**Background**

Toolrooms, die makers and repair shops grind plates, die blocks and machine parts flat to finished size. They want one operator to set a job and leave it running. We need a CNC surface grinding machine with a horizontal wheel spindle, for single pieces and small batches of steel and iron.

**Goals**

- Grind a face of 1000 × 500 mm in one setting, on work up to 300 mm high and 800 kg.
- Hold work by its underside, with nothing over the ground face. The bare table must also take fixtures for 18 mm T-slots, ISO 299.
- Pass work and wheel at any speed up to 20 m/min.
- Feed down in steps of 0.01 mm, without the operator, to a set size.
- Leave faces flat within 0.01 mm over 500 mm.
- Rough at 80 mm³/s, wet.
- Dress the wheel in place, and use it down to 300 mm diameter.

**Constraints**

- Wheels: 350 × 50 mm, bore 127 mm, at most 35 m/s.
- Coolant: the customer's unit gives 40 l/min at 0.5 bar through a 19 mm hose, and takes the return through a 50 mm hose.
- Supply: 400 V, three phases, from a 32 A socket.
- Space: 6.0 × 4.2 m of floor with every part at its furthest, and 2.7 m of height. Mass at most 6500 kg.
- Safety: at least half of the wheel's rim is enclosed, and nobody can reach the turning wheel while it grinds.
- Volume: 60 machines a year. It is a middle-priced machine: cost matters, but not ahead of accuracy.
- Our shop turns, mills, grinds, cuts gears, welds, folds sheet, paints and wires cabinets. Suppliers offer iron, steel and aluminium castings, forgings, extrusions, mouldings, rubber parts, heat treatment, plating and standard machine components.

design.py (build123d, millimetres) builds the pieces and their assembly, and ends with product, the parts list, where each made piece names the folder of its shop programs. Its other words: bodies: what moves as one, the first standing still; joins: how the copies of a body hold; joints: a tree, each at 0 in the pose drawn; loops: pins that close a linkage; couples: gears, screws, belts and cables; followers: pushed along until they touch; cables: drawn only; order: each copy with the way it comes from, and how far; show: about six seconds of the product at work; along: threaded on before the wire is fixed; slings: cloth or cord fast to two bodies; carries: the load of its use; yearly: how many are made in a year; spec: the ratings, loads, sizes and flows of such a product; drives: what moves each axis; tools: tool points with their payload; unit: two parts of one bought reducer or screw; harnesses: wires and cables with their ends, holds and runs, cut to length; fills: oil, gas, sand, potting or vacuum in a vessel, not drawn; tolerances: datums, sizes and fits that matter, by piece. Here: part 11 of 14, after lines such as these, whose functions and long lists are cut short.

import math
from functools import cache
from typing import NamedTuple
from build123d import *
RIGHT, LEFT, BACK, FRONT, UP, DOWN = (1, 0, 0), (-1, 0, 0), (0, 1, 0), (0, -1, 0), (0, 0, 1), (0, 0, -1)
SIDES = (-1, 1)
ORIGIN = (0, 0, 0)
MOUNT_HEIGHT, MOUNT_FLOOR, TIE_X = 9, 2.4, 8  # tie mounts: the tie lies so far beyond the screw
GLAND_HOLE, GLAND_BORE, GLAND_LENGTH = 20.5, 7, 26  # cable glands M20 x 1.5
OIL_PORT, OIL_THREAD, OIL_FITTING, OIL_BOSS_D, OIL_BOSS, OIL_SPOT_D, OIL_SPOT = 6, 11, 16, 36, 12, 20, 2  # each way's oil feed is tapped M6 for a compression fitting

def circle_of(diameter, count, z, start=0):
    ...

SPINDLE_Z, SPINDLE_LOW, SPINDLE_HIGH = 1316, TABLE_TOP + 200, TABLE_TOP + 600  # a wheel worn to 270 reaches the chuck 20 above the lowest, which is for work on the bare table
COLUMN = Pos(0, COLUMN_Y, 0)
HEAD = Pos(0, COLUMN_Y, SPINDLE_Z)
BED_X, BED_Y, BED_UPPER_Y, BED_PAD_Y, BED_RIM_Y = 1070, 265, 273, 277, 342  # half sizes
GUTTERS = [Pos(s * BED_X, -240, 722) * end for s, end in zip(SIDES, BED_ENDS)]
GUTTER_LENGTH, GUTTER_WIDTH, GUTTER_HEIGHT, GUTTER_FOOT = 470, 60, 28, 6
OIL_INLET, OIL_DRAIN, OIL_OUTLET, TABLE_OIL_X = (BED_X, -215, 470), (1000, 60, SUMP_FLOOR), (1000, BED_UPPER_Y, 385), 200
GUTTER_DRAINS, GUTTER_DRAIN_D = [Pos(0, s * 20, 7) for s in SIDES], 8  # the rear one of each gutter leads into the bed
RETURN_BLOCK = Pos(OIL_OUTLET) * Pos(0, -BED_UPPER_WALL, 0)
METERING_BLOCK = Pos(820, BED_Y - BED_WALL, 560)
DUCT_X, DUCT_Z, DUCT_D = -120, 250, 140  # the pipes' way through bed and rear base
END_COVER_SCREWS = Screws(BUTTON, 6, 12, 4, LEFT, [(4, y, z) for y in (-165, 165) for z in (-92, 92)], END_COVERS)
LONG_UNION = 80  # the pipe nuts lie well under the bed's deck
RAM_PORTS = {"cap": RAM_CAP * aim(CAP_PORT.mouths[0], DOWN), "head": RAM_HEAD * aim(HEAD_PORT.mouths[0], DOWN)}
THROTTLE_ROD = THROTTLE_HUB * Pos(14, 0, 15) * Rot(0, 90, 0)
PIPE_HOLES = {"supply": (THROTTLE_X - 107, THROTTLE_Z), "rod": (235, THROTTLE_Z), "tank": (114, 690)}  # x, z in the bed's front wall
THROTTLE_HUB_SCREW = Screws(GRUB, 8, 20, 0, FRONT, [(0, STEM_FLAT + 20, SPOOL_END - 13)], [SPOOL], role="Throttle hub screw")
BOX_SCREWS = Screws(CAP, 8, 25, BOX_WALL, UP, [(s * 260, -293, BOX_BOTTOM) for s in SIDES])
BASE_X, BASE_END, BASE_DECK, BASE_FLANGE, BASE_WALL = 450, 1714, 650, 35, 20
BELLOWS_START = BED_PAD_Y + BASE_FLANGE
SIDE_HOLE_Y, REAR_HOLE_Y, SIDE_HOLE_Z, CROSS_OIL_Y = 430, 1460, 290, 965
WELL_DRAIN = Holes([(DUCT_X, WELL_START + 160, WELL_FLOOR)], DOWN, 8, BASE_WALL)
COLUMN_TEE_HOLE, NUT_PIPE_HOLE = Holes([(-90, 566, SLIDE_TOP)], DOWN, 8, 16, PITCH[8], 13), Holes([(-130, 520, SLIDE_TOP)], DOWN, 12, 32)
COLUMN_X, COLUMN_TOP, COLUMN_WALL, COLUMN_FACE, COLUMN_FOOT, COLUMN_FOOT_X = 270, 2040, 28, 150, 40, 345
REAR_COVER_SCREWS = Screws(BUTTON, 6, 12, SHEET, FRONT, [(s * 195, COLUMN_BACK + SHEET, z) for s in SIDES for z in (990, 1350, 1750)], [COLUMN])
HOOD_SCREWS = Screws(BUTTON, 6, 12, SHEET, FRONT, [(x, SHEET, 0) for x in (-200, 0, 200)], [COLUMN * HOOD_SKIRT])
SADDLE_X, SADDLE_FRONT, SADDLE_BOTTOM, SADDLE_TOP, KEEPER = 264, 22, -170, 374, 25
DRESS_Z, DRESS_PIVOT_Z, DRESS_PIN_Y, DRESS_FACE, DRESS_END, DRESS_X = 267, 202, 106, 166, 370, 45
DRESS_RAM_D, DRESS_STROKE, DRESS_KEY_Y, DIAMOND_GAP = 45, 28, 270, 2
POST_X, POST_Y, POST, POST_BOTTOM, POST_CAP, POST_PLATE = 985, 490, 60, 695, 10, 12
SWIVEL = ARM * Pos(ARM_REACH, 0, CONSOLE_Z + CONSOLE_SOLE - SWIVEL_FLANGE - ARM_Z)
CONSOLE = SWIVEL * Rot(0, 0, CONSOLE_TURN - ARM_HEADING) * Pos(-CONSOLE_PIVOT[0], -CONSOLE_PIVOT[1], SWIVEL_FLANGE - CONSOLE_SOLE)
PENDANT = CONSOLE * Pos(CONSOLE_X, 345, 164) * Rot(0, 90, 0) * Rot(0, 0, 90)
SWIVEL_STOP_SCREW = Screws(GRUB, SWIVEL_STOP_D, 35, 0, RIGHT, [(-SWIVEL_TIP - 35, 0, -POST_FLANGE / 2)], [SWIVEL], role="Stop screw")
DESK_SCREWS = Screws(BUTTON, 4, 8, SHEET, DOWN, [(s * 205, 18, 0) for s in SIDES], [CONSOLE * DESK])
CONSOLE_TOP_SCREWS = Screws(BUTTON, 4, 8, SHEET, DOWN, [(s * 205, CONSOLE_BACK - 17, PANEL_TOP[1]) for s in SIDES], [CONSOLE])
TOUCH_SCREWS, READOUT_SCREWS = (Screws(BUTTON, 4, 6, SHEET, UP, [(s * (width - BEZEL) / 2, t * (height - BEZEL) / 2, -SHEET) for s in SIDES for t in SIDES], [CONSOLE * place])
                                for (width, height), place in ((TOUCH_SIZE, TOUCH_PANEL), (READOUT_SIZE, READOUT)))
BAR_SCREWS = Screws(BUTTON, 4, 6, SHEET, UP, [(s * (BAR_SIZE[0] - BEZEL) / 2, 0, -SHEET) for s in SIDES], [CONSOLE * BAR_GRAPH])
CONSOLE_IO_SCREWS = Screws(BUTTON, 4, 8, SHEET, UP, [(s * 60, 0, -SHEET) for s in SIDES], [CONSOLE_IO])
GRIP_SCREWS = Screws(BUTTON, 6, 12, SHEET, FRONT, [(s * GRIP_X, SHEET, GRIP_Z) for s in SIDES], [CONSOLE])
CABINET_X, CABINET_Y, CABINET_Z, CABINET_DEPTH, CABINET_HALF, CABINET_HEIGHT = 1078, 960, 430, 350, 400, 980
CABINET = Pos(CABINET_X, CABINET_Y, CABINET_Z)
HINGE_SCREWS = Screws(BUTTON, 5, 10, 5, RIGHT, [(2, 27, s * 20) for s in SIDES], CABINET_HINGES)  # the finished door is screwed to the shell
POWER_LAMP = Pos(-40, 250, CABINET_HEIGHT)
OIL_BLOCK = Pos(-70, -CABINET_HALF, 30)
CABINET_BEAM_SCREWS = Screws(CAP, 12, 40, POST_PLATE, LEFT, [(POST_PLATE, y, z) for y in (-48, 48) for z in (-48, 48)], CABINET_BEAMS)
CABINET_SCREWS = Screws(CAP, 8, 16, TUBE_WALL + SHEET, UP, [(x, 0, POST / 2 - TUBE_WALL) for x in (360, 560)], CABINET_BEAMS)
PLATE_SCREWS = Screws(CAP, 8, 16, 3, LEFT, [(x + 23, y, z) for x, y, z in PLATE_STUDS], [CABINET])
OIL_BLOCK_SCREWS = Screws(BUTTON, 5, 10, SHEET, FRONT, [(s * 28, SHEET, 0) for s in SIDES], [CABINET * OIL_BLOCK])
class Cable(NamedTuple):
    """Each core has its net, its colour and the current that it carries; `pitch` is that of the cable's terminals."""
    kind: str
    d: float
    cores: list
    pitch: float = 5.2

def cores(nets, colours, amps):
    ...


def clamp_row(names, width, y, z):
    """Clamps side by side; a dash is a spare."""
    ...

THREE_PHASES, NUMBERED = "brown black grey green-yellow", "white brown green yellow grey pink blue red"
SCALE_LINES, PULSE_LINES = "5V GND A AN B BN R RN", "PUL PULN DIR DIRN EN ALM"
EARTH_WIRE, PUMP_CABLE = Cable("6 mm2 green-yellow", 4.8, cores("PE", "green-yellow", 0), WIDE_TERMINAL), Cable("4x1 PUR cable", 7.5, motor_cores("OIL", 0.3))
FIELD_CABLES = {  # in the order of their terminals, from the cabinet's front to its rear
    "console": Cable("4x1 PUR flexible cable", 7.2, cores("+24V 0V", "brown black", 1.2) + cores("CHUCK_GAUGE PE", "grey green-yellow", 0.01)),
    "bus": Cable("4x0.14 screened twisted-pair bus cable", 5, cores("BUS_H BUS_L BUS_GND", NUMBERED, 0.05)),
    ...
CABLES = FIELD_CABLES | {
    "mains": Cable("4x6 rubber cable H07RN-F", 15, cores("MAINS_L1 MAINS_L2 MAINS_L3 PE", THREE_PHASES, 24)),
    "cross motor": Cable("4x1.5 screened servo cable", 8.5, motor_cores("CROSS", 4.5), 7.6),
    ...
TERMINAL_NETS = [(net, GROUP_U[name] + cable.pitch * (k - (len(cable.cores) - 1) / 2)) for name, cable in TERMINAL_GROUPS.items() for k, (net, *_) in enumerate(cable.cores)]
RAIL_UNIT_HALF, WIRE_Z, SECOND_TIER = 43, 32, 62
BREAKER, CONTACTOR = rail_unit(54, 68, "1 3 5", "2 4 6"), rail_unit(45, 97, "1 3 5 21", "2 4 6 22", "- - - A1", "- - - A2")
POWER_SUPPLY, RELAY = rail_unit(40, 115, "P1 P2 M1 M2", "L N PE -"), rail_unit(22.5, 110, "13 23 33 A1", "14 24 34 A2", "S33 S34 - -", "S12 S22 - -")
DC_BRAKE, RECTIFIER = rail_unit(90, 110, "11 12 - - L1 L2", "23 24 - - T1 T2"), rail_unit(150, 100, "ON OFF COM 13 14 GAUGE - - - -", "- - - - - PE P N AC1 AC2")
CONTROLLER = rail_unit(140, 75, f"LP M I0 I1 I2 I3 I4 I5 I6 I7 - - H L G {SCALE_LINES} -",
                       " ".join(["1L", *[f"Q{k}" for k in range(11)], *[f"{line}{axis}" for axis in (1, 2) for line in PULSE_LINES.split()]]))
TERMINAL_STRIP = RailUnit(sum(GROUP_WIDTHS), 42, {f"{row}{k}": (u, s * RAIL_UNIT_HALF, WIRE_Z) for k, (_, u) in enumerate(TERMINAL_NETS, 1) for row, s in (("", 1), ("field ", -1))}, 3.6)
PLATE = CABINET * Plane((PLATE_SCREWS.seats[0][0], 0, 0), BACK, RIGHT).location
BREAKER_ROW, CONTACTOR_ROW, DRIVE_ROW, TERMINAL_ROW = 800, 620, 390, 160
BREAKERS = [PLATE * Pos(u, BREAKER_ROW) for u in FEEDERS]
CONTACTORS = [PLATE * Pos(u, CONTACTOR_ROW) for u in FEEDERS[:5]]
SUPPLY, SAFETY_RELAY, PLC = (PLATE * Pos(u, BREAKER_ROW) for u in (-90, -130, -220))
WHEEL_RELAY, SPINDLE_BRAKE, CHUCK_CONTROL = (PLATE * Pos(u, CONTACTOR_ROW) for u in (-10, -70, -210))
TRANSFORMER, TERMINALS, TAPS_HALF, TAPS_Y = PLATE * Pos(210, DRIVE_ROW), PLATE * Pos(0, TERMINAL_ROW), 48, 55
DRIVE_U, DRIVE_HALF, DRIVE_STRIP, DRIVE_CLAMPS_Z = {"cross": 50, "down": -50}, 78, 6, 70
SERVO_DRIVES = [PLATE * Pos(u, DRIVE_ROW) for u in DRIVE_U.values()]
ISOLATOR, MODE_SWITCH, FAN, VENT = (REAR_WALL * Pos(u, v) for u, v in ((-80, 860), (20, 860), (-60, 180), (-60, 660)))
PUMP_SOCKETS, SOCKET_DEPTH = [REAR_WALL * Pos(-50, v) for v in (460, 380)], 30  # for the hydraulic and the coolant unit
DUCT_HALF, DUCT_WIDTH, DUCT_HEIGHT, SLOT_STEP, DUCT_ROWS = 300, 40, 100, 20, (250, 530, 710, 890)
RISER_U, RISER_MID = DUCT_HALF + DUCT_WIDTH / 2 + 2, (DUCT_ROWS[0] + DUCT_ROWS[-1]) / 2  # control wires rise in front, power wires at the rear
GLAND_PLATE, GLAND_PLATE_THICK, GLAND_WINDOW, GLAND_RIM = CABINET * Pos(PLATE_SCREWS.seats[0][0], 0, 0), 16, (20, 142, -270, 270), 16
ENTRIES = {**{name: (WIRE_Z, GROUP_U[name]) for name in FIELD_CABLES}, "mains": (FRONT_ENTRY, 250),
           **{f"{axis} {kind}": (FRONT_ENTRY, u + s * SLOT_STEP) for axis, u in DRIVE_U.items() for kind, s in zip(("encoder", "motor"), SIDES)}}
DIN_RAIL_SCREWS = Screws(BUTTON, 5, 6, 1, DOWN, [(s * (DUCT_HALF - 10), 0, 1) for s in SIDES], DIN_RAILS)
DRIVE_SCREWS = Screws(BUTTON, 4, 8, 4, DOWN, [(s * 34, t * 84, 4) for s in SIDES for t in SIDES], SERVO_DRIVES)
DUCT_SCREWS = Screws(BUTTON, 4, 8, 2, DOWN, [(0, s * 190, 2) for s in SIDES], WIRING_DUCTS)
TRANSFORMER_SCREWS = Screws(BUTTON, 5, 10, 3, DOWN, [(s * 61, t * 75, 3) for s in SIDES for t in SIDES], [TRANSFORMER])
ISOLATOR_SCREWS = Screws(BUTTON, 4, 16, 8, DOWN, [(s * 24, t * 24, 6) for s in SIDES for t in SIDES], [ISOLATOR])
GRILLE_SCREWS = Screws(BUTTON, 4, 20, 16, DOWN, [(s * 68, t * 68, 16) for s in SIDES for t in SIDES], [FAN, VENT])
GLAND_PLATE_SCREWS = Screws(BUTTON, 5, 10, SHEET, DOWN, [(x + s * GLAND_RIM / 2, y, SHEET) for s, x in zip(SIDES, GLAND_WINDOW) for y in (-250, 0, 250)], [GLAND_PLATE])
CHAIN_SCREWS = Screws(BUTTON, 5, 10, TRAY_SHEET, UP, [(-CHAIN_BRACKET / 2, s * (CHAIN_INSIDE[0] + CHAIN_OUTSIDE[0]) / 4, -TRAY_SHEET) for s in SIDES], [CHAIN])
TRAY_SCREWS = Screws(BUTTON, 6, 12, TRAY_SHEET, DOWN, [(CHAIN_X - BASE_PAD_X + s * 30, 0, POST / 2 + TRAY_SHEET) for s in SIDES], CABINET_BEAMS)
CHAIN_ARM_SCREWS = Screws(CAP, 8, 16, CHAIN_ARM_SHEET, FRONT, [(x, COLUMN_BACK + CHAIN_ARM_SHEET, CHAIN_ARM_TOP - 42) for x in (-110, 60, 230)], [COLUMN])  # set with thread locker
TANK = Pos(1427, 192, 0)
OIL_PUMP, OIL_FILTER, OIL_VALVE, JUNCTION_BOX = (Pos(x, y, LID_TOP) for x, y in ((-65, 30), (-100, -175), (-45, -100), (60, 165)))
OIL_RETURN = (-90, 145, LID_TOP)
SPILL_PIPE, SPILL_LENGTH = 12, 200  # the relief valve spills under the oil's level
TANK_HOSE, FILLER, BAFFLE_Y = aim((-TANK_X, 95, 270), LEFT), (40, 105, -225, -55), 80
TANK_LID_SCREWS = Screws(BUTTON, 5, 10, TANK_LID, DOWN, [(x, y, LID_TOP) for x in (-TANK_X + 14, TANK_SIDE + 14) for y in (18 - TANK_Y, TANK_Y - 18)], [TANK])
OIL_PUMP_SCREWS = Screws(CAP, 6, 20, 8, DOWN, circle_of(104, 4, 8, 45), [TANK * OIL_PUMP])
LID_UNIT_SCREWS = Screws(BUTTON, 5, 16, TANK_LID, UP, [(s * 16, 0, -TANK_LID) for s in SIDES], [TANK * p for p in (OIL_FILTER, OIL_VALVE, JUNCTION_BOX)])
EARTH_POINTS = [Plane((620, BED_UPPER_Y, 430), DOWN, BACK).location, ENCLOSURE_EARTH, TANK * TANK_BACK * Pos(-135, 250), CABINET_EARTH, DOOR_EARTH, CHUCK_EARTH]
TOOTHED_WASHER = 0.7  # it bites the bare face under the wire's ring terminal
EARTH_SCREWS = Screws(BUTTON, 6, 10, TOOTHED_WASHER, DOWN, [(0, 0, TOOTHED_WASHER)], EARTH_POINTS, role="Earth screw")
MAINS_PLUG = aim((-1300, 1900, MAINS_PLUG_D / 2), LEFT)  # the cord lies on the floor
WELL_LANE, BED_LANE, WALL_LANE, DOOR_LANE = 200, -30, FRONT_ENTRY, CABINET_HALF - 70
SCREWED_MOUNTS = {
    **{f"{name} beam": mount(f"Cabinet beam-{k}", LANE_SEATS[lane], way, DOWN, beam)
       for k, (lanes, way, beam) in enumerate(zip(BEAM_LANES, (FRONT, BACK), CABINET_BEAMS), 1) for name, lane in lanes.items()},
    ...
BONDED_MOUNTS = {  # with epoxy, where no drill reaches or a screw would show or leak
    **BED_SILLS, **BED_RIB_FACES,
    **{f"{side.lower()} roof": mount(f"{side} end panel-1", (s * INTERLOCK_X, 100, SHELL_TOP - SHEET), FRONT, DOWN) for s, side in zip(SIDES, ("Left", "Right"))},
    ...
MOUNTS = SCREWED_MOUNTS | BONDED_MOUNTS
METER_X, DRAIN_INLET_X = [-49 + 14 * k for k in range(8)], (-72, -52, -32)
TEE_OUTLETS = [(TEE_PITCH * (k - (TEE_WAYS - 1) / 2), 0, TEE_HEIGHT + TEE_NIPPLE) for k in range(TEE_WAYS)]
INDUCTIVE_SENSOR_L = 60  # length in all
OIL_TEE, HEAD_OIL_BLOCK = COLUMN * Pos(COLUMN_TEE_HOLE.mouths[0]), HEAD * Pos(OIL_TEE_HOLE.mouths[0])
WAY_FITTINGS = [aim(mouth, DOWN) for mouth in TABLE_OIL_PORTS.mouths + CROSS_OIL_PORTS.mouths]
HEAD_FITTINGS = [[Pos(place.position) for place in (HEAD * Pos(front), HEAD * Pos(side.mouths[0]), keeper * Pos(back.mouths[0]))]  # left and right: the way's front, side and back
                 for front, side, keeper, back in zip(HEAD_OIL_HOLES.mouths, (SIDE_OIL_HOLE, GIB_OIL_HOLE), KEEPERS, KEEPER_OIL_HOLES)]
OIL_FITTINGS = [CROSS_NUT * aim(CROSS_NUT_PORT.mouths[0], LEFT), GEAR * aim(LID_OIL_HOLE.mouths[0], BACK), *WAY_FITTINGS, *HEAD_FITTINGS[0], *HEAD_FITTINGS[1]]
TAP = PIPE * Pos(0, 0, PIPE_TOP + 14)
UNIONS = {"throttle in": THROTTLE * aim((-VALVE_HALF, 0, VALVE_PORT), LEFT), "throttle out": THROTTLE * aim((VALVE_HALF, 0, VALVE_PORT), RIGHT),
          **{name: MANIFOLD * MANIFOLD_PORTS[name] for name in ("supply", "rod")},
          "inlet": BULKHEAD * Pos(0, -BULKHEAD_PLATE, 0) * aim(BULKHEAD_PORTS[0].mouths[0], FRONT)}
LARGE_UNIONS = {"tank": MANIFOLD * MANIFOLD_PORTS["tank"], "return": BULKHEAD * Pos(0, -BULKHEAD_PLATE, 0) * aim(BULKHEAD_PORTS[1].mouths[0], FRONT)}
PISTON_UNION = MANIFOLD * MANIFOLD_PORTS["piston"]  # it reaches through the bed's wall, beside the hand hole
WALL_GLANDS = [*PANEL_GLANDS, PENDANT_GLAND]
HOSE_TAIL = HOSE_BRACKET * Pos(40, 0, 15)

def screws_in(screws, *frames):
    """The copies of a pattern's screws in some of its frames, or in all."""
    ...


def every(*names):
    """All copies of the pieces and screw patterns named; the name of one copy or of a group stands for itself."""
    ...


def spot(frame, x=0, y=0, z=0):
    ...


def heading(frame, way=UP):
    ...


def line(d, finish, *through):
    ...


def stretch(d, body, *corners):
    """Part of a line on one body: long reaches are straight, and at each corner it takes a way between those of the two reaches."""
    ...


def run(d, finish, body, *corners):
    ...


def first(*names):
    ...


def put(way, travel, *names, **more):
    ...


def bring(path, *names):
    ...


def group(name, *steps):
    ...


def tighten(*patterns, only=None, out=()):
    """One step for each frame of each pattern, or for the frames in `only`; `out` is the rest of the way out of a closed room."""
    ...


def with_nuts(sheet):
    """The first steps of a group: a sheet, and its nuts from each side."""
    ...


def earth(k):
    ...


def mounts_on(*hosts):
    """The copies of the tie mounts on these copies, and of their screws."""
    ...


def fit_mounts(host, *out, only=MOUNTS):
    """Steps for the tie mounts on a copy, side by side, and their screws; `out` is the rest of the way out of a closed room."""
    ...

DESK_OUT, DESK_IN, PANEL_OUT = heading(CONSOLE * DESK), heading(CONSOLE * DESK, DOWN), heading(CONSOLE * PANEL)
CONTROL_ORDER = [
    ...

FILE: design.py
    group("console face", first("Console face"), put(DESK_OUT, 60, "Touch panel", "Touch screen"), put(DESK_OUT, 60, "Bar graph", "Bar screen"), put(PANEL_OUT, 45, "Readout", "Readout screen"),
          put(PANEL_OUT, 10, "Console tag"), put(DESK_OUT, 10, "Legend disc"), put(DESK_OUT, 50, "Button barrel", "Green button", "Red button", "White button"),
          put(DESK_OUT, 50, "Selector head", "Selector handle"), put(DESK_OUT, 40, "Emergency stop body", "Emergency stop head"),
          put(DESK_IN, 40, "Button nut", "Selector nut", "Emergency stop nut", "Potentiometer"), put(DESK_IN, 40, "Button contacts", "Selector contacts", "Emergency stop contacts"),
          put(DESK_OUT, 30, "Dial nut"), put(DESK_OUT, 30, "Dial knob"), *tighten(TOUCH_SCREWS, READOUT_SCREWS, BAR_SCREWS), *fit_mounts("Console face-1")),
    group("console", *with_nuts("Console shell"), put(heading(CONSOLE, LEFT), 480, "Console doubler"),
          put(heading(CONSOLE, LEFT), 20, "Console side-1"), put(heading(CONSOLE, RIGHT), 20, "Console side-2"), put(DOWN, 20, "Swivel pin"),
          put(heading(CONSOLE, FRONT), 20, "Console grip"), *tighten(GRIP_SCREWS, out=[heading(CONSOLE, (0, 80, 0)), (0, 0, 450)]),
          put(DOWN, 20, "Cable gland-4"), put(UP, 400, "Cable gland nut-4", "Console module"), *tighten(CONSOLE_IO_SCREWS), *fit_mounts("Console shell-1", (0, 0, 400))),
    put(UP, 90, "@console"), *tighten(SWIVEL_STOP_SCREW, out=[heading(SWIVEL, (-10, 0, 0)), heading(SWIVEL, (0, -400, 0))]),
    group("pendant", first("Pendant box", "Pendant wheel"), put(heading(PENDANT, DOWN), 10, "Pendant magnet")), put(heading(PENDANT), 20, "@pendant"),
    *[step for k in (1, 2) for step in (group(f"beam {k}", first(f"Cabinet beam plate-{k}"), put(RIGHT, 20, f"Cabinet beam-{k}"), *fit_mounts(f"Cabinet beam-{k}")),
                                        put(RIGHT, 50, f"@beam {k}"))],
    *tighten(CABINET_BEAM_SCREWS),
    group("switchgear", *with_nuts("Mounting plate"), put(RIGHT, 20, "Hat rail", "Servo drive", "Transformer", "Wiring duct"),
          *tighten(DIN_RAIL_SCREWS, DRIVE_SCREWS, TRANSFORMER_SCREWS, DUCT_SCREWS),
          put(RIGHT, 20, "Breaker", "Contactor", "Power supply", "Safety relay", "Controller", "Chuck control", "Terminal row", "Spindle brake")),
    group("cabinet floor", first("Cabinet floor"), put(UP, 10, *every("Weld nut")[1:])),
    group("cabinet", *with_nuts("Cabinet shell"), put(FRONT, 20, "Earth boss-2"), put(RIGHT, 20, "Plate stud"), put(LEFT, 20, "Latch lug-2"),
          put(DOWN, 20, "@cabinet floor"), put(UP, 20, "Cabinet roof"), put(RIGHT, 20, "Cabinet sill"), *earth(4),
          put(DOWN, 20, "Gland plate"), *tighten(GLAND_PLATE_SCREWS, out=[(0, 0, 30), (400, 0, 0)]), *fit_mounts("Cabinet shell-1", only=SCREWED_MOUNTS),
          *[step for host in ("Cabinet shell-1", "Cabinet floor-1", "Cabinet roof-1") for step in fit_mounts(host, (400, 0, 0), only=BONDED_MOUNTS)],
          put(UP, 50, "Power lamp"), bring([(0, 0, -50), (200, 0, 0)], "Panel nut-1"), put(FRONT, 20, "Oil distributor", "Sight bowl"),
          *tighten(OIL_BLOCK_SCREWS, out=[(0, 60, 0), (300, 0, 0)]), put(RIGHT, 400, "@switchgear"), *tighten(PLATE_SCREWS),
          put(BACK, 60, "Mode switch"), bring([(0, -50, 0), (400, 0, 0)], "Panel nut-2"),
          put(BACK, 90, "Pump socket"), bring([(0, -40, 0), (400, 0, 0)], "Isolator", *every("Cable gland nut")[len(WALL_GLANDS):]),
          put(BACK, 30, "Isolator plate", "Isolator knob"), *tighten(ISOLATOR_SCREWS)),
    put(RIGHT, 450, "@cabinet"), *tighten(CABINET_SCREWS, out=[(0, 0, -POST)]),
    group("cabinet door", first("Cabinet door"), put(LEFT, 20, "Earth boss-3", "Cabinet door rib"), *[put(RIGHT, 40, f"Cabinet hinge-{k}", f"Cabinet hinge leaf-{k}") for k in (1, 2)],
          put(LEFT, 40, "Cabinet gasket"), *earth(5), *fit_mounts("Cabinet door-1"), put(RIGHT, 40, "Latch housing-2", "Latch insert-2"), put(LEFT, 30, "Latch nut-2"), put(LEFT, 20, "Latch cam-2")),
    put(BACK, 90, "Cabinet fan", "Cabinet vent"), *tighten(GRILLE_SCREWS),
    group("tank lid", first("Tank lid"), put(DOWN, 10, "Filler screen"), put(UP, 20, "Oil filter", "Junction box"), put(UP, SPILL_LENGTH + 20, "Relief valve"), *tighten(LID_UNIT_SCREWS),
          put(UP, 260, "Oil pump"), *tighten(OIL_PUMP_SCREWS)),
    group("tank side", *with_nuts("Tank side")),
    group("tank", *with_nuts("Tank body"), put(RIGHT, 20, "@tank side"), put(BACK, 200, "Tank baffle"), put(FRONT, 20, "Tank end"),
          put(BACK, 20, "Tank rear end"), put(BACK, 20, "Level gauge", "Screw plug-4"), put(BACK, 40, "Gauge bolt"), put(LEFT, 10, "Tank grommet"), put(UP, 260, "@tank lid"), *tighten(TANK_LID_SCREWS)),
    put(RIGHT, 300, "@tank"), *earth(1), *earth(3), *fit_mounts("Tank rear end-1"),
    group("chain", first("Chain tray"), put(UP, 60, "Drag chain"), *tighten(CHAIN_SCREWS)), bring([(0, 0, 5), (0, 1000, 0)], "@chain"), *tighten(TRAY_SCREWS, out=[(0, 0, 100)]),
    group("chain arm", first("Chain arm"), *fit_mounts("Chain arm-1")), put(BACK, 300, "@chain arm"), *tighten(CHAIN_ARM_SCREWS), put(UP, 100, "Mains plug"),
]

CLOSING_ORDER = [  # once the harnesses lie
    group("front box", first("Front box"), put(FRONT, 10, "Throttle dial"), put(UP, 70, "Limit sensor-3", "Limit sensor-4"), put(UP, 25, "Sensor nut-5", "Sensor nut-7"), put(DOWN, 45, "Sensor nut-6", "Sensor nut-8")),
    put(FRONT, 250, "@front box"), *tighten(BOX_SCREWS), put(FRONT, 40, "Throttle hub"), *tighten(THROTTLE_HUB_SCREW),
    put(heading(THROTTLE_ROD), 30, "Lever rod"), put(heading(THROTTLE_ROD), 30, "Ball knob-1"),
    put(LEFT, 20, "Bed cover-1"), put(RIGHT, 20, "Bed cover-2"), *tighten(END_COVER_SCREWS), put(BACK, 30, "Rear cover"), *tighten(REAR_COVER_SCREWS),
    group("hood", first("Hood"), put(LEFT, 20, "Hood side-1"), put(RIGHT, 20, "Hood side-2")), put(UP, 450, "@hood"), *tighten(HOOD_SCREWS),
    put(DESK_OUT, 200, "@console face"), *tighten(DESK_SCREWS, CONSOLE_TOP_SCREWS),
    bring([(0, 10, 0), (40, 0, 0)], "@cabinet door"), *tighten(HINGE_SCREWS),
]


def lead(place, z, reach):
    """The mouth of a fitting at z, and a point `reach` further along its axis."""
    return [spot(place, z=z), spot(place, z=z + reach)]


def via(frame, *points):
    return [spot(frame, *point) for point in points]


def wall(name):
    """Inward through one of the holes behind the front box."""
    x, z = PIPE_HOLES[name]
    return [(x, -BED_UPPER_Y, z), (x, 50 - BED_Y, z)]


def duct(x, z, end):
    return [(DUCT_X + x, y, DUCT_Z + z) for y in (150, 230, BELLOWS_START + 10, end)]


def head_pipe(side, k, fitting, *corners):
    """From the head's oil block, along the saddle's front edge and round the way, down into a fitting; k counts from the block's end."""
    outlet, level = HEAD_OIL_BLOCK * Pos(TEE_OUTLETS[::-side][k]), SADDLE_TOP + 58 + 9 * k
    return run(6, "copper", "head", *lead(outlet, 0, 8 + 9 * k), *via(outlet, *[(side * x, -16, 20 + 9 * k) for x in (16, 26)]),
               *via(HEAD, *[(side * x, y, level) for x, y in ((130, 24), (140, 24), *corners)]), (*spot(fitting)[:2], SPINDLE_Z + level - 20), spot(fitting, z=OIL_FITTING))


HOSE, STEEL_PIPE = "black rubber", "zinc steel"
HYDRAULIC_LINES = [
    run(16, STEEL_PIPE, "frame", *lead(UNIONS["throttle in"], 30, 10), *wall("supply"), (-220, -20, 330), *duct(-32, -25, 1500), spot(UNIONS["inlet"], z=30)),
    run(16, STEEL_PIPE, "frame", spot(UNIONS["throttle out"], z=30), spot(UNIONS["supply"], z=30)),
    run(16, STEEL_PIPE, "frame", *lead(UNIONS["rod"], 30, 10), *wall("rod"), *lead(RAM_PORTS["head"], LONG_UNION, 50)[::-1]),
    run(22, STEEL_PIPE, "frame", *lead(PISTON_UNION, LONG_UNION, 15), (30, -115, 552), (-110, -80, 560), (-300, 0, 560), (-800, 0, 560), *lead(RAM_PORTS["cap"], LONG_UNION, 40)[::-1]),
    run(22, STEEL_PIPE, "frame", *lead(LARGE_UNIONS["tank"], 36, 5), *wall("tank"), (100, -90, 630), (50, -30, 500), (-50, 20, 380), *duct(32, -25, 1500), spot(LARGE_UNIONS["return"], z=36)),
]
METERS = [via(METERING_BLOCK, (x, -46, 0), (x, -80 - 12 * k, 0)) for k, x in enumerate(METER_X)]
DRAIN_INLETS = [via(RETURN_BLOCK, (x, -110 - 14 * k, 0), (x, -60, 0)) for k, x in enumerate(DRAIN_INLET_X)]
GUTTER_OUTLETS = [via(gutter * drain, (GUTTER_FOOT, 0, 0), (-60, 0, 0)) for gutter, drain in zip(GUTTERS, GUTTER_DRAINS)]
TEE_LEADS = [lead(OIL_TEE * Pos(outlet), 0, 20) for outlet in TEE_OUTLETS[:3]]
OIL_AND_COOLANT_LINES = [
    run(8, "copper", "frame", *via(TANK * OIL_PUMP, (0, -38, 14), (0, -60, 14)), spot(TANK * OIL_VALVE, 0, 22, 14)),
    run(8, "copper", "frame", *via(TANK * OIL_VALVE, (-28, 0, 20), (-50, -8, 20)), spot(TANK * OIL_FILTER, 0, 25, 20)),
    line(8, HOSE, ["frame", spot(TANK * OIL_FILTER, z=140), UP], ["frame", [1255, -90, 622], (-0.8, -0.6, 0)], ["frame", spot(Pos(OIL_INLET), 18), (-1, 0, -0.2)]),
    run(6, "copper", "frame", *via(Pos(OIL_INLET), (-9, 0, 0), (-60, 0, 0)), *METERS[7][::-1]),
    *[run(6, "copper", "frame", *METERS[k], (720, 90 - 14 * k, 560), (350, 90 - 14 * k, 560), *lead(fitting, OIL_FITTING, 50)[::-1]) for k, fitting in enumerate(WAY_FITTINGS[:3])],
    *[run(6, "copper", "frame", *METERS[k], (720, 90 - 14 * k, 500), (20, 90 - 14 * k, 420), *duct(10 * k - 60, 40, 700),
          spot(fitting, z=260), *lead(fitting, OIL_FITTING, 50)[::-1]) for k, fitting in enumerate(WAY_FITTINGS[3:], 3)],
    run(8, HOSE, "frame", *via(Pos(WELL_DRAIN.mouths[0]), ORIGIN, (0, 0, -50), (0, -60, -110)), *duct(0, 58, 400)[::-1], (-20, 70, 345), (760, 70, 370), *DRAIN_INLETS[0]),
    run(8, HOSE, "frame", *GUTTER_OUTLETS[0], (-780, -90, 590), (760, -90, 440), *DRAIN_INLETS[1]),
    run(8, HOSE, "frame", *GUTTER_OUTLETS[1], (975, -180, 660), *DRAIN_INLETS[2]),
    run(6, HOSE, "frame", *METERS[6], (720, 6, 480), (20, 6, 400), *duct(20, 50, 370), *[(x, SIDE_HOLE_Y, SIDE_HOLE_Z + 36) for x in (50, BASE_X - 60, BASE_X + 60)],
        *via(CABINET * OIL_BLOCK, (-85, -24, 0), (-43, -24, 0))),
    run(26, "white plastic", "frame", *via(Pos(OIL_DRAIN), (0, 0, -5), (0, 0, -70)), *via(RETURN_BLOCK, (0, -22, 110), (0, -22, 47))),
    run(26, "white plastic", "frame", *via(RETURN_BLOCK, (0, 55, 0), (10, 75, 0)), (1090, 345, 385), (1255, 340, 390), *via(TANK * Pos(OIL_RETURN), (0, 0, 25), ORIGIN)),
    line(10, "yellow plastic", ["frame", spot(CABINET * OIL_BLOCK, 33, -24, -31), DOWN], ["frame", [1130, 440, 300], (0.7, -0.6, -0.3)], ["frame", spot(TANK * TANK_HOSE, z=5), RIGHT],
         ["frame", spot(TANK * TANK_HOSE, z=-4), RIGHT]),
    run(6, "copper", "column", *TEE_LEADS[0], *via(COLUMN * Pos(NUT_PIPE_HOLE.mouths[0]), (8, 15, 65), (0, 0, 25), (0, 0, 0), (0, 0, -35), (0, 0, -120)), *lead(OIL_FITTINGS[0], 16, 35)[::-1]),
    run(6, "copper", "column", *TEE_LEADS[1], *via(COLUMN, (-172, 590, 950), (-172, 575, 1750), (-150, 395, 1900), (-128, 390, 1990), (-128, 390, COLUMN_TOP + 40)), *lead(OIL_FITTINGS[1], 16, 60)[::-1]),
    line(6, HOSE, *stretch(6, "column", *TEE_LEADS[2]), ["column", spot(COLUMN, -155, 560, 980), UP], ["column", spot(COLUMN, -160, 560, 1250), UP],
         *stretch(6, "head", *via(HEAD, (-140, 420, 175), (-90, 200, 180), (-90, 120, 220), (-70, 100, 360)), *via(HEAD_OIL_BLOCK, (0, 35, 12), (0, 10, 12)))),
    *[pipe for s, (front, side, back) in zip(SIDES, HEAD_FITTINGS) for pipe in (
        head_pipe(s, 0, front), head_pipe(s, 1, side, (220, 28), (238, 60)), head_pipe(s, 2, back, (230, 26), (250, 55), (248, 112)))],
    line(24, "white plastic", ["head", spot(TAP, 0, 55, 70), BACK], ["head", spot(HEAD, 300, -330, 270), (0.3, 1, 0)], ["column", spot(COLUMN, 340, 150, 1560), BACK],
         ["column", spot(HOSE_TAIL, z=40), DOWN]),
]
DRESS_SWING = round(math.degrees(math.atan(DRESS_STROKE / (DRESS_Z - DRESS_PIVOT_Z))), 1)


# ---- Harnesses: ends and holds, and the runs between them

class Stop(NamedTuple):
    """An end or a hold. A run leaves it at `at` along `way`, and stays straight for `straight`."""
    name: str
    entry: dict
    at: Vector
    way: Vector
    straight: float


WORLD, LAID, MARKED = Location(), "Mains plug-1", "numbered sleeves on cable and socket"
TERMINATION = {"screw": 2, "solder": 2, "ferrule": 5, "pluggable 3.81": 10, "ring": 11, "D-sub": 34, "M12": 40, "M12 power": 46, "M17": 52, "heavy-duty": 60, "M23": 64}  # the free length starts behind it
FAN_OUT, POINT_STEP = 15, 30
LINKS = {
    "pump link": PUMP_CABLE, "chuck tail": CABLES["chuck"],
    **{name: Cable("4x0.25 screened twisted-pair bus cable", 5, cores("+24V 0V BUS_H BUS_L", NUMBERED, 0.4)) for name in ("touch panel", "readout")},
    "pendant": Cable("8x0.14 twisted-pair PUR flexible cable", 7, cores("+5V 0V WHEEL_A WHEEL_B AXIS_1 AXIS_2 STEP_1 STEP_2", NUMBERED, 0.05)),
}
LINES = CABLES | LINKS


def end(name, on, by, frame, at, out, row=None, pins=None, **more):
    entry = {"on" if on[-1].isdigit() else "body": on, "by": by, "at": spot(frame, *at), "out": heading(frame, out), **more}
    if row:
        entry["row"] = heading(frame, row)
    if pins:
        entry["pins"] = {pin: spot(frame, *place) for pin, place in pins.items()}
    way = Vector(entry["out"])
    return Stop(name, entry, Vector(entry["at"]) + way * TERMINATION.get(by.rsplit(" ", 1)[0], 0), way, FAN_OUT if by in ("ferrule", "screw") else 3)


def hold(name, frame, at, along, straight=3, **how):
    entry = {**how, "at": spot(frame, *at), "along": heading(frame, along)}
    return Stop(name, entry, Vector(entry["at"]), Vector(entry["along"]), straight)


def late(stop, step=LAID):
    """It is connected or closed at a later step than its harness."""
    return stop._replace(entry=stop.entry | {"after": step})


def across(*names):
    """The diameter of a cable, or of a bundle."""
    return math.hypot(*[LINES[name].d for name in names]) * (1.2 if names[1:] else 1)


def bend(*names):
    return max(30, *[LINES[name].d * (6 if "screened" in LINES[name].kind else 4) for name in names])


def tie(mount, d, along=RIGHT):
    return hold(f"{mount} tie", MOUNTS[mount].place, (TIE_X, 0, MOUNT_HEIGHT + d / 2), along, max(6, d), tie=f"Tie mount-{list(MOUNTS).index(mount) + 1}")


def gland(copy, place, along=DOWN, length=GLAND_LENGTH):
    return hold(f"{copy} at {round(place.position.Y)}", place, (0, 0, length / 2), along, length / 2 + 3, by=copy)


def earth_ring(name, k):
    ring = end(name, screws_in(EARTH_SCREWS, k - 1)[0], "ring M6", EARTH_POINTS[k - 1], (0, 0, TOOTHED_WASHER), RIGHT, UP)
    return ring._replace(at=ring.at + Vector(ring.entry["row"]) * EARTH_WIRE.d / 2)


def turn(before, corner, after):
    return math.radians((corner - before).get_angle(after - corner))


def rounded(corners, radius):
    """Points along a line with rounded corners."""
    points = [corners[0]]
    for before, corner, after in zip(corners, corners[1:], corners[2:]):
        angle, ahead, onward = turn(before, corner, after), (corner - before).normalized(), (after - corner).normalized()
        if angle > 0.01:
            start, inward = corner - ahead * radius * math.tan(angle / 2), (onward - ahead * ahead.dot(onward)).normalized()
            steps = math.ceil(math.degrees(angle) / 15)
            points += [start + (ahead * math.sin(angle * k / steps) + inward * (1 - math.cos(angle * k / steps))) * radius for k in range(steps + 1)]
    return points + [corners[-1]]


def arrival(stop):
    """The way from a stop back along a run that reaches it."""
    return stop.way if "out" in stop.entry else -stop.way


def stretch_between(a, corners, b, radius):
    """The points from stop to stop; the run leaves each along its axis."""
    if not corners and max((b.at - a.at).get_angle(way) for way in (a.way, -arrival(b))) < 2:
        return [a.at, b.at]
    first, last = a.at + a.way * a.straight, b.at + arrival(b) * b.straight
    for _ in range(8):
        line = [a.at, first, *corners, last, b.at]
        first = a.at + a.way * (a.straight + radius * math.tan(min(turn(*line[:3]), 2.4) / 2))
        last = b.at + arrival(b) * (b.straight + radius * math.tan(min(turn(*line[-3:]), 2.4) / 2))
    return rounded([a.at, first, *corners, last, b.at], radius)


def measured(points):
    """A stretch's free length, and the points between its stops."""
    return [round(sum((b - a).length for a, b in zip(points, points[1:])), 1), *[[round(v, 1) for v in point] for point in points[1:-1]]]


def laid(radius, first, *way, **how):
    """A run along stops and corners."""
    along, last, corners = [first], first, []
    for item in way:
        if isinstance(item, Stop):
            along += [*measured(stretch_between(last, corners, item, radius)), item]
            last, corners = item, []
        else:
            corners.append(Vector(*item))
    return {"via": along, **how}


def looped(a, points, b, **how):
    """A run that hangs free, through these points as the machine stands."""
    curve = Edge.make_spline([a.at + a.way * a.straight, *[Vector(*point) for point in points], b.at + arrival(b) * b.straight], tangents=[a.way, -arrival(b)], scale=False)
    steps = round(curve.length / POINT_STEP)
    return {"via": [a, *measured([a.at, *[curve.position_at(k / steps) for k in range(steps + 1)], b.at]), b], **how}


def dressed(a, points, b, **how):
    return {"via": [a, 0, *points, b], "dressed": True, **how}


def harness(name, runs, wires=(), after=LAID, later=()):
    """Each line runs from its terminals to the end that bears its name. The `later` runs are laid once the cabinet stands."""
    stops = {item.name: late(item).entry for run in later for item in run["via"] if isinstance(item, Stop)}
    stops |= {item.name: item.entry for run in runs for item in run["via"] if isinstance(item, Stop)}
    ends = {key: entry for key, entry in stops.items() if "out" in entry or entry.get("by") == "strip"}
    cables, wires = [], list(wires)
    for key in [key for key in ends if key in LINES]:
        line, pins = LINES[key], "134" if ends[key]["by"] == "M12 4" else "12345678"
        if line is EARTH_WIRE:
            wires.append(["PE", f"{key} terminals.1", f"{key}.1", line.kind, 0])
        else:
            cables.append({"kind": line.kind, "d": line.d, "from": f"{key} terminals", "to": key,
                           "cores": [[net, str(k), pin, colour, amps] for k, (pin, (net, colour, amps)) in enumerate(zip(pins, line.cores), 1)]})
    return {"name": name, "after": after, "ends": ends, "holds": {key: entry for key, entry in stops.items() if key not in ends},
            "runs": [run | {"via": [item.name if isinstance(item, Stop) else item for item in run["via"]]} for run in [*later, *runs]], "wires": wires, "cables": cables}


def local(own, frame, *point):
    """A point of `frame`, as `own` counts it."""
    return tuple(round(v, 1) for v in (own.inverse() * frame * Pos(*point)).position)


def on_line(point, a, b):
    return math.isclose(math.dist(a, point) + math.dist(point, b), math.dist(a, b))


def loom(frame, trunks, ends, wires, ties={}, how=lambda points: {}):
    """Runs for wires that are dressed along straight trunks. Each end has the points that lead from it to a trunk; where runs meet, they are bound."""
    stops, lines = {way[0]: stop for stop, way in ends.values()} | ties, [way for _, way in ends.values()]
    joints = {way[-1] for way in lines} | {point for trunk in trunks for point in trunk}
    for a, b in trunks:
        lines.append(sorted([p for p in joints if on_line(p, a, b)], key=lambda p: math.dist(a, p)))
    near, along = {}, {point: tuple((Vector(line[-1]) - Vector(line[0])).normalized()) for line in lines[::-1][:len(trunks)] for point in line}
    for line in lines:
        for a, b in zip(line, line[1:]):
            near.setdefault(a, []).append(b)
            near.setdefault(b, []).append(a)
    roots = {lines[0][0]: [lines[0][0]]}
    queue = list(roots)
    for point in queue:
        fresh = [other for other in near[point] if other not in roots]
        roots |= {other: [*roots[point], other] for other in fresh}
        queue += fresh
    used = set()
    for _, *pins, _, _ in wires:
        a, b = (roots[ends[pin.split(".")[0]][1][0]] for pin in pins)
        used |= set(zip(a, a[1:])) ^ set(zip(b, b[1:]))
    near = {point: [other for other in others if {(point, other), (other, point)} & used] for point, others in near.items()}
    stops |= {point: hold(f"branch {k}", frame, point, along[point]) for k, point in enumerate([point for point in queue if len(near[point]) > 2], 1)}
    runs = []
    for start in [point for point in queue if point in stops]:
        for second in near[start]:
            line = [start, second]
            while line[-1] not in stops:
                line += [other for other in near[line[-1]] if other != line[-2]]
            if queue.index(start) < queue.index(line[-1]):
                corners = [p for a, p, b in zip(line, line[1:], line[2:]) if not on_line(p, a, b) or len(line) == 3]
                runs.append(dressed(stops[start], via(frame, *corners), stops[line[-1]], **how(line)))
    return runs


# ---- Cabinet wiring. Each net lists the clamps that its wires loop through; X is the next free terminal of that net
POWER_LEVEL, CONTROL_LEVEL, SIGNAL_LEVEL = WIRE_Z, SECOND_TIER, 85  # in the ducts, from the mounting plate
DRIVE_CLAMPS = {pin: (SLOT_STEP * k, DRIVE_HALF + DRIVE_STRIP, DRIVE_CLAMPS_Z + z) for k, pins in enumerate((PULSE_LINES, "P M STO1 STO2", "L1 L2 L3 PE"), -1)
                for pin, (z, *_) in clamp_row(pins, 32, 0, 0).items()}
PLATE_UNITS = {
    **{f"Q{k}": (f"Breaker-{k}", place, BREAKER.clamps) for k, place in enumerate(BREAKERS, 1)},
    **{f"K{k}": (f"Contactor-{k}", place, CONTACTOR.clamps) for k, place in enumerate(CONTACTORS, 1)},
    **{f"R{k}": (f"Safety relay-{k}", place, RELAY.clamps) for k, place in enumerate((SAFETY_RELAY, WHEEL_RELAY), 1)},
    **{f"D{k}": (f"Servo drive-{k}", place, DRIVE_CLAMPS) for k, place in enumerate(SERVO_DRIVES, 1)},
    "G": ("Power supply-1", SUPPLY, POWER_SUPPLY.clamps), "PLC": ("Controller-1", PLC, CONTROLLER.clamps),
    "brake": ("Spindle brake-1", SPINDLE_BRAKE, DC_BRAKE.clamps), "chuck": ("Chuck control-1", CHUCK_CONTROL, RECTIFIER.clamps),
    "T": ("Transformer-1", TRANSFORMER, clamp_row("C0 C130 0 400 PE N 230", 2 * TAPS_HALF, TAPS_Y, 108)), "X": ("Terminal row-1", TERMINALS, TERMINAL_STRIP.clamps),
}


def nets(size, amps, **clamps):
    return [(net, pins.split(), size, amps) for net, pins in clamps.items()]


def phases(net, size, amps, *units):
    """Three wires; a unit is given with the names of its three clamps."""
    return [(f"{net}_{phase}", [tag if tag == "X" else f"{tag}.{pins.split()[k]}" for tag, pins in units], f"{size} mm2 black", amps)
            for k, phase in enumerate("UVW" if net.isalpha() and net != "FEED" else ("L1", "L2", "L3"))]


LINE_SIDE, LOAD_SIDE, MAINS_PINS = "1 3 5", "2 4 6", "L1 L2 L3"
POWER_NETS = [
    *phases("FEED", 6, 24, ("isolator", LOAD_SIDE), ("Q1", LINE_SIDE)), *phases("FEED", 6, 12, *[(f"Q{k}", LINE_SIDE) for k in range(1, 6)]),
    *nets("6 mm2 black", 2, FEED_L1="Q5.1 Q6.1", FEED_L2="Q5.3 Q6.3"),
    *[wire for k, (size, amps) in enumerate(((4, 15), (1.5, 6.5), (1.5, 0.8), (1.5, 0.3), (1.5, 7)), 1) for wire in phases(f"Q{k}", size, amps, (f"Q{k}", LOAD_SIDE), (f"K{k}", LINE_SIDE))],
    *phases("SPINDLE", 4, 15, ("K1", LOAD_SIDE), ("X", "")), *nets("4 mm2 black", 0, Q1_L1="Q1.2 brake.L1", Q1_L2="Q1.4 brake.L2", SPINDLE_U="K1.2 brake.T1", SPINDLE_V="K1.4 brake.T2"),
    *phases("HYDRAULIC", 1.5, 6.5, ("K2", LOAD_SIDE), ("socket1", "1 2 3")), *phases("COOLANT", 1.5, 0.8, ("K3", LOAD_SIDE), ("socket2", "1 2 3")), *phases("OIL", 1.5, 0.3, ("K4", LOAD_SIDE), ("X", "")),
    *phases("K5", 1.5, 4.5, ("D1", MAINS_PINS), ("K5", LOAD_SIDE), ("D2", MAINS_PINS)), *nets("1.5 mm2 black", 2, Q6_L1="Q6.2 T.0", Q6_L2="Q6.4 T.400"),
    *nets("1.5 mm2 red", 0.8, AC230="G.L T.230 fan.L", AC0="G.N T.N fan.N"), *nets("1.5 mm2 red", 3.6, AC130="T.C130 chuck.AC1", AC130_0="T.C0 chuck.AC2"),
    *nets("1.5 mm2 black", 3.2, CHUCK_P="chuck.P X", CHUCK_N="chuck.N X"),
    *[("PE", ["X", f"{tag}.PE"], "1.5 mm2 green-yellow", 0) for tag in ("fan", "socket1", "socket2", "T", "D1", "D2", "G", "chuck")],
]
CONTROL_NETS = [
    *[(net, pins.split(), "1.5 mm2 blue", amps) for net, pins, amps in (("+24V", "G.P1 X", 4.5), ("0V", "G.M1 X", 4.5), ("+24V", "X PLC.1L", 3))],
    *[(net, f"X {pins}".split(), "0.75 mm2 blue", amps) for net, pins, amps in (
        ("+24V", "PLC.LP chuck.13", 0.3), ("+24V", "R1.A1 R2.A1", 0.2), ("+24V", "R1.13 R2.23 R1.23", 0.1), ("+24V", "D2.P D1.P", 1),
        ("0V", "PLC.M chuck.COM", 0.3), ("0V", "R1.A2 R2.A2", 0.2), ("0V", "R1.33 R2.13", 2.5), ("0V", "D2.M D1.M", 1))],
    ("+24V", ["G.P2", "light.1"], "0.75 mm2 blue", 0.02), ("0V", ["G.M2", "light.2"], "0.75 mm2 blue", 0.02),
    *nets("0.75 mm2 blue", 0.05,  # stop button, doors and key switch
          STOP_A="X key.12 X", STOP_B="X key.22 X", DOOR_A="X X", DOOR_B="X X", DOORS_A="X R1.S12 key.14", DOORS_B="X R1.S22 key.24", WHEEL_A="key.11 R2.S12", WHEEL_B="key.21 R2.S22",
          STO_1="PLC.I6 R1.14 D2.STO1 D1.STO1", STO_2="R1.24 D2.STO2 D1.STO2", WHEEL_FREE="R2.24 PLC.I7",
          RESET_1="R1.S33 K5.21", RESET_2="K5.22 K3.22", RESET_3="K3.21 K2.21", RESET_4="K2.22 R1.S34", RESET_5="R2.S33 K4.21", RESET_6="K4.22 K1.22", RESET_7="K1.21 R2.S34"),
    ("0V_AXES", "X X R1.34 K5.A2 K3.A2 K2.A2".split(), "0.75 mm2 blue", 2), ("0V_WHEEL", "R2.14 K4.A2 K1.A2".split(), "0.75 mm2 blue", 0.4),
    *nets("0.75 mm2 blue", 0.2, RUN="PLC.Q0 brake.11", COIL_1="brake.12 K1.A1", **{f"COIL_{k + 1}": f"PLC.Q{k} K{k + 1}.A1" for k in range(1, 5)}, CHUCK_ON="PLC.Q8 chuck.ON", CHUCK_OFF="PLC.Q9 chuck.OFF"),
    *nets("0.75 mm2 blue", 1.5, VALVE_LEFT="PLC.Q5 X", VALVE_RIGHT="PLC.Q6 X"),
    *nets("0.75 mm2 blue", 0.6, AXES_STAND="brake.23 PLC.Q7 key.33", UNLOCK="key.34 brake.24 X X", LAMP="PLC.Q10 X"),
    *nets("0.5 mm2 blue", 0.01, TABLE_LEFT="X PLC.I0", TABLE_RIGHT="X PLC.I1", LIMIT_FRONT="X PLC.I2", LIMIT_REAR="X PLC.I3", OIL_PRESSURE="X PLC.I4", CHUCK_HOLDS="chuck.14 PLC.I5", CHUCK_GAUGE="chuck.GAUGE X"),
]
SIGNAL_NETS = [
    *[(net, ["X", f"PLC.{pin}"], f"0.25 mm2 {colour}", amps) for name, pins in (("bus", "H L G"), ("scale", SCALE_LINES)) for (net, colour, amps), pin in zip(CABLES[name].cores, pins.split())],
    *[(f"{line}_{k}", [f"PLC.{line}{k}", f"D{k}.{line}"], f"0.25 mm2 {colour}", 0.02) for k in (1, 2) for line, colour in zip(PULSE_LINES.split(), NUMBERED.split())],
]


def wall_units(level):
    """The units on rear wall and roof: copy, clamps, and the way from them into a duct."""
    def unit(copy, frame, face, out, pins, *way):
        mouth = local(PLATE, frame, *face)
        return copy, {pin: local(PLATE, frame, *(Vector(face) + Vector(at))) for pin, at in pins.items()}, [mouth, local(PLATE, frame, *(Vector(face) + Vector(out) * 2 * FAN_OUT)), *way]

    def ring(names, d):
        return dict(zip(names.split(), circle_of(d, len(names.split()), 0)))

    top, above = DUCT_ROWS[-1], DUCT_HEIGHT + 25
    socket_rows, fan_row, (lamp_u, *_) = [local(PLATE, place)[1] for place in PUMP_SOCKETS], DUCT_ROWS[0] + 2 * SLOT_STEP, ROOF_TIE
    return {
        "isolator": unit("Isolator-1", ISOLATOR, (0, 29, -35), BACK, clamp_row(LOAD_SIDE, 45, 0, 0), (RISER_U, top, above), (RISER_U, top, level)),
        "key": unit("Mode switch-1", MODE_SWITCH, (0, 0, -45), DOWN, ring("11 12 14 21 22 24 33 34", 15), (RISER_U, top, level)),
        "fan": unit("Cabinet fan-1", FAN, (0, 61.5, -50), BACK, clamp_row("L N PE", 18, 0, 0), (RISER_U, fan_row, above), (RISER_U, fan_row, level)),
        **{f"socket{k}": unit(f"Pump socket-{k}", place, (0, 0, -SOCKET_DEPTH), DOWN, ring("1 2 3 PE", 12), (RISER_U, v, above), (RISER_U, v, level))
           for k, (place, v) in enumerate(zip(PUMP_SOCKETS, socket_rows), 1)},
        "light": unit("Power lamp-1", CABINET * POWER_LAMP, (0, 0, -40), DOWN, ring("1 2", 10), (lamp_u, top + 20, 250), (*ROOF_TIE[:2], 190), ROOF_TIE, (*ROOF_TIE[:2], level), (lamp_u, top, level)),
    }


def cabinet_harness(name, circuit, level, side):
    """The plate is wired on the bench. A unit's wires enter the duct through the slot next to their clamps."""
    free, walls, ends, wires = list(enumerate(TERMINAL_NETS, 1)), wall_units(level), {}, []

    def clamp(net, pin):
        if pin == "X":
            k, _ = terminal = [terminal for terminal in free if terminal[1][0] == net][-1 if net == "PE" else 0]
            free.remove(terminal)
            pin = f"X.{k}"
        tag, number = pin.split(".")
        if tag in walls:
            (copy, clamps, way), key = walls[tag], tag
            at = clamps[number]
        else:
            copy, place, clamps = PLATE_UNITS[tag]
            u, v, w = at = local(PLATE, place, *clamps[number])
            s, slot = math.copysign(1, clamps[number][1]), SLOT_STEP * (u // SLOT_STEP + 0.5)
            row, w = min([row for row in DUCT_ROWS if s * (row - v) > 0], key=lambda row: abs(row - v)), DRIVE_CLAMPS_Z if clamps is DRIVE_CLAMPS else w
            drop = [(slot, row - s * (DUCT_WIDTH + 10), w), (slot, row - s * 14, SECOND_TIER)] if w > DUCT_HEIGHT else [(slot, row - s * 14, w)]
            key, way = (tag, slot, v, w), [(slot, v, w), *drop, (slot, row, level)]
        label, _, _, pins = ends.setdefault(key, (tag if tag in walls else f"{tag} {number}", copy, way, {}))
        pins[number] = at
        return f"{label}.{number}"

    for net, pins, size, amps in circuit:
        pins = [clamp(net, pin) for pin in pins]
        wires += [[net, a, b, size, amps] for a, b in zip(pins, pins[1:])]
    ends = {label: (end(label, copy, "ferrule", PLATE, way[0], (Vector(way[1]) - Vector(way[0])).normalized(), pins=pins), way) for label, copy, way, pins in ends.values()}
    ends |= {label: (late(stop), way) for label, (stop, way) in ends.items() if label in walls}
    trunks = [((-RISER_U, row, level), (RISER_U, row, level)) for row in DUCT_ROWS] + [((side * RISER_U, DUCT_ROWS[0], level), (side * RISER_U, DUCT_ROWS[-1], level))]

    def how(line):
        """A run counts as lying in the duct that takes most of it."""
        shares = [sum(math.dist(a, b) for a, b in zip(line, line[1:]) if all(on_line(p, *trunk) for p in (a, b))) for trunk in trunks]
        k, whole = shares.index(max(shares)), sum(map(math.dist, line, line[1:]))
        duct = {"in": f"Wiring duct-{k + (2 if side > 0 and k == len(DUCT_ROWS) else 1)}"} if shares[k] > 0.7 * whole else {}
        return duct | ({"cover": "twisted"} if level == SIGNAL_LEVEL else {})

    return harness(name, loom(PLATE, trunks, ends, wires, {ROOF_TIE: late(tie("cabinet roof", 4))} if "light" in ends else {}, how), wires, "Spindle brake-1")


ROOF_TIE = local(PLATE, MOUNTS["cabinet roof"].place, TIE_X, 0, MOUNT_HEIGHT + 2)
CABINET_HARNESSES = [cabinet_harness("Cabinet power", POWER_NETS, POWER_LEVEL, 1), cabinet_harness("Cabinet control", CONTROL_NETS, CONTROL_LEVEL, -1),
                     cabinet_harness("Cabinet signals", SIGNAL_NETS, SIGNAL_LEVEL, -1)]

# ---- From the cabinet to the machine

def field_terminals(name, u, count=1, pitch=0):
    pins = {str(k + 1): (u + pitch * (k - (count - 1) / 2), -RAIL_UNIT_HALF, WIRE_Z) for k in range(count)}
    return end(name, "Terminal row-1", "ferrule", TERMINALS, (u, -RAIL_UNIT_HALF, WIRE_Z), FRONT, pins=pins, fitted_in_place=True)


def cabinet_end(name):
    line, (w, u) = CABLES[name], ENTRIES[name]
    if name in FIELD_CABLES:
        return field_terminals(f"{name} terminals", u, len(line.cores), line.pitch)
    axis, kind = name.split()
    plug = {"by": "ferrule", "pitch": line.pitch} if kind == "motor" else {"by": "D-sub 9", "keyed": MARKED}
    return end(f"{name} terminals", f"Servo drive-{list(DRIVE_U).index(axis) + 1}", frame=PLATE, at=(u, DRIVE_ROW - DRIVE_HALF - DRIVE_STRIP, w), out=FRONT, row=DOWN, **plug)


def entry_of(name):
    return hold(f"{name} entry", GLAND_PLATE, (*ENTRIES[name], -GLAND_PLATE_THICK / 2), DOWN, GLAND_PLATE_THICK / 2 + 3, by="Gland plate-1")


def to_beam(beam, depth, *names):
    """A tie under one of the beams, and the cables' runs to it: down through the gland plate, and across at `depth` below the cabinet's floor."""
    stop = tie(f"{beam} beam", across(*names))
    return stop, [laid(bend(name), cabinet_end(name), entry_of(name), spot(GLAND_PLATE, *ENTRIES[name], -depth), stop) for name in names]


def sensor_plug(name, copy, place, at=(0, 0, 6 - INDUCTIVE_SENSOR_L)):
    return end(name, copy, "M12 4", place, at, DOWN, keyed=MARKED)


def mains_harness():
    """The cord's jacket ends over the gland plate; its phases rise in a sleeve to the isolator, and its earth core is the last to pull tight."""
    d, (w, u), low = across("mains"), ENTRIES["mains"], 80
    jacket = hold("mains terminals", GLAND_PLATE, (w, u, 35), DOWN, by="strip")
    isolator, sleeve = late(end("isolator", "Isolator-1", "ferrule", ISOLATOR, (0, -29, -35), FRONT, RIGHT, pitch=15, fitted_in_place=True)), 11
    earth = late(field_terminals("earth", TERMINAL_NETS[-3][1]))
    plug = late(end("mains", "Mains plug-1", "mould", MAINS_PLUG, ORIGIN, DOWN, drawn="Mains plug-1"))
    beam, plug_y = late(tie("mains beam", d)), MAINS_PLUG.position.Y
    runs = [laid(30, isolator, tie("mains 1", sleeve), tie("mains 2", sleeve), *via(PLATE, (CABINET_HALF - 18, low, w), (u, low, w)), jacket, cover="orange sleeve"),
            dressed(earth, via(PLATE, (TERMINAL_NETS[-3][1], 50, WIRE_Z), (u - 90, 50, 85), (u - 90, low + 25, 85), (u - 20, low + 25, w), (u, low - 15, w)), jacket),
            laid(bend("mains") - 5, jacket, entry_of("mains"), beam),
            laid(100, beam, (beam.at.X, 1600, d / 2), (beam.at.X - 150, plug_y, d / 2), (-1000, plug_y, d / 2), plug)]
    wires = [[net, f"mains terminals.{k}", "earth.1" if net == "PE" else f"isolator.{k}", f"6 mm2 {colour}", amps] for k, (net, colour, amps) in enumerate(CABLES["mains"].cores, 1)]
    return harness("Mains", runs, wires, mounts_on("Cabinet roof-1")[-1])


def cabinet_earths():
    (_, door_u), (_, shell_u) = TERMINAL_NETS[-2:]
    door, shell, d = field_terminals("door terminal", door_u), field_terminals("shell terminal", shell_u), EARTH_WIRE.d
    hung = screws_in(HINGE_SCREWS)[-1]
    floor, leaf, rings = tie("cabinet floor", d), late(tie("cabinet door", d), hung), [earth_ring("shell", 4), late(earth_ring("door", 5), hung)]
    runs = [dressed(shell, [(*spot(TERMINALS, shell_u, 0, WIRE_Z)[:2], CABINET_Z + 70), (rings[0].at.X, rings[0].at.Y - 3, CABINET_Z + 70)], rings[0]),
            dressed(door, via(PLATE, (door_u, 30, WIRE_Z), (DOOR_LANE - 45, 14, 120)), floor),
            looped(floor, via(CABINET, (-68, 262, 35), (-48, 200, 140), (-38, 265, 255)), leaf), laid(20, leaf, rings[1])]
    return harness("Cabinet earths", runs, [["PE", f"{name} terminal.1", f"{name}.1", EARTH_WIRE.kind, 0] for name in ("shell", "door")])
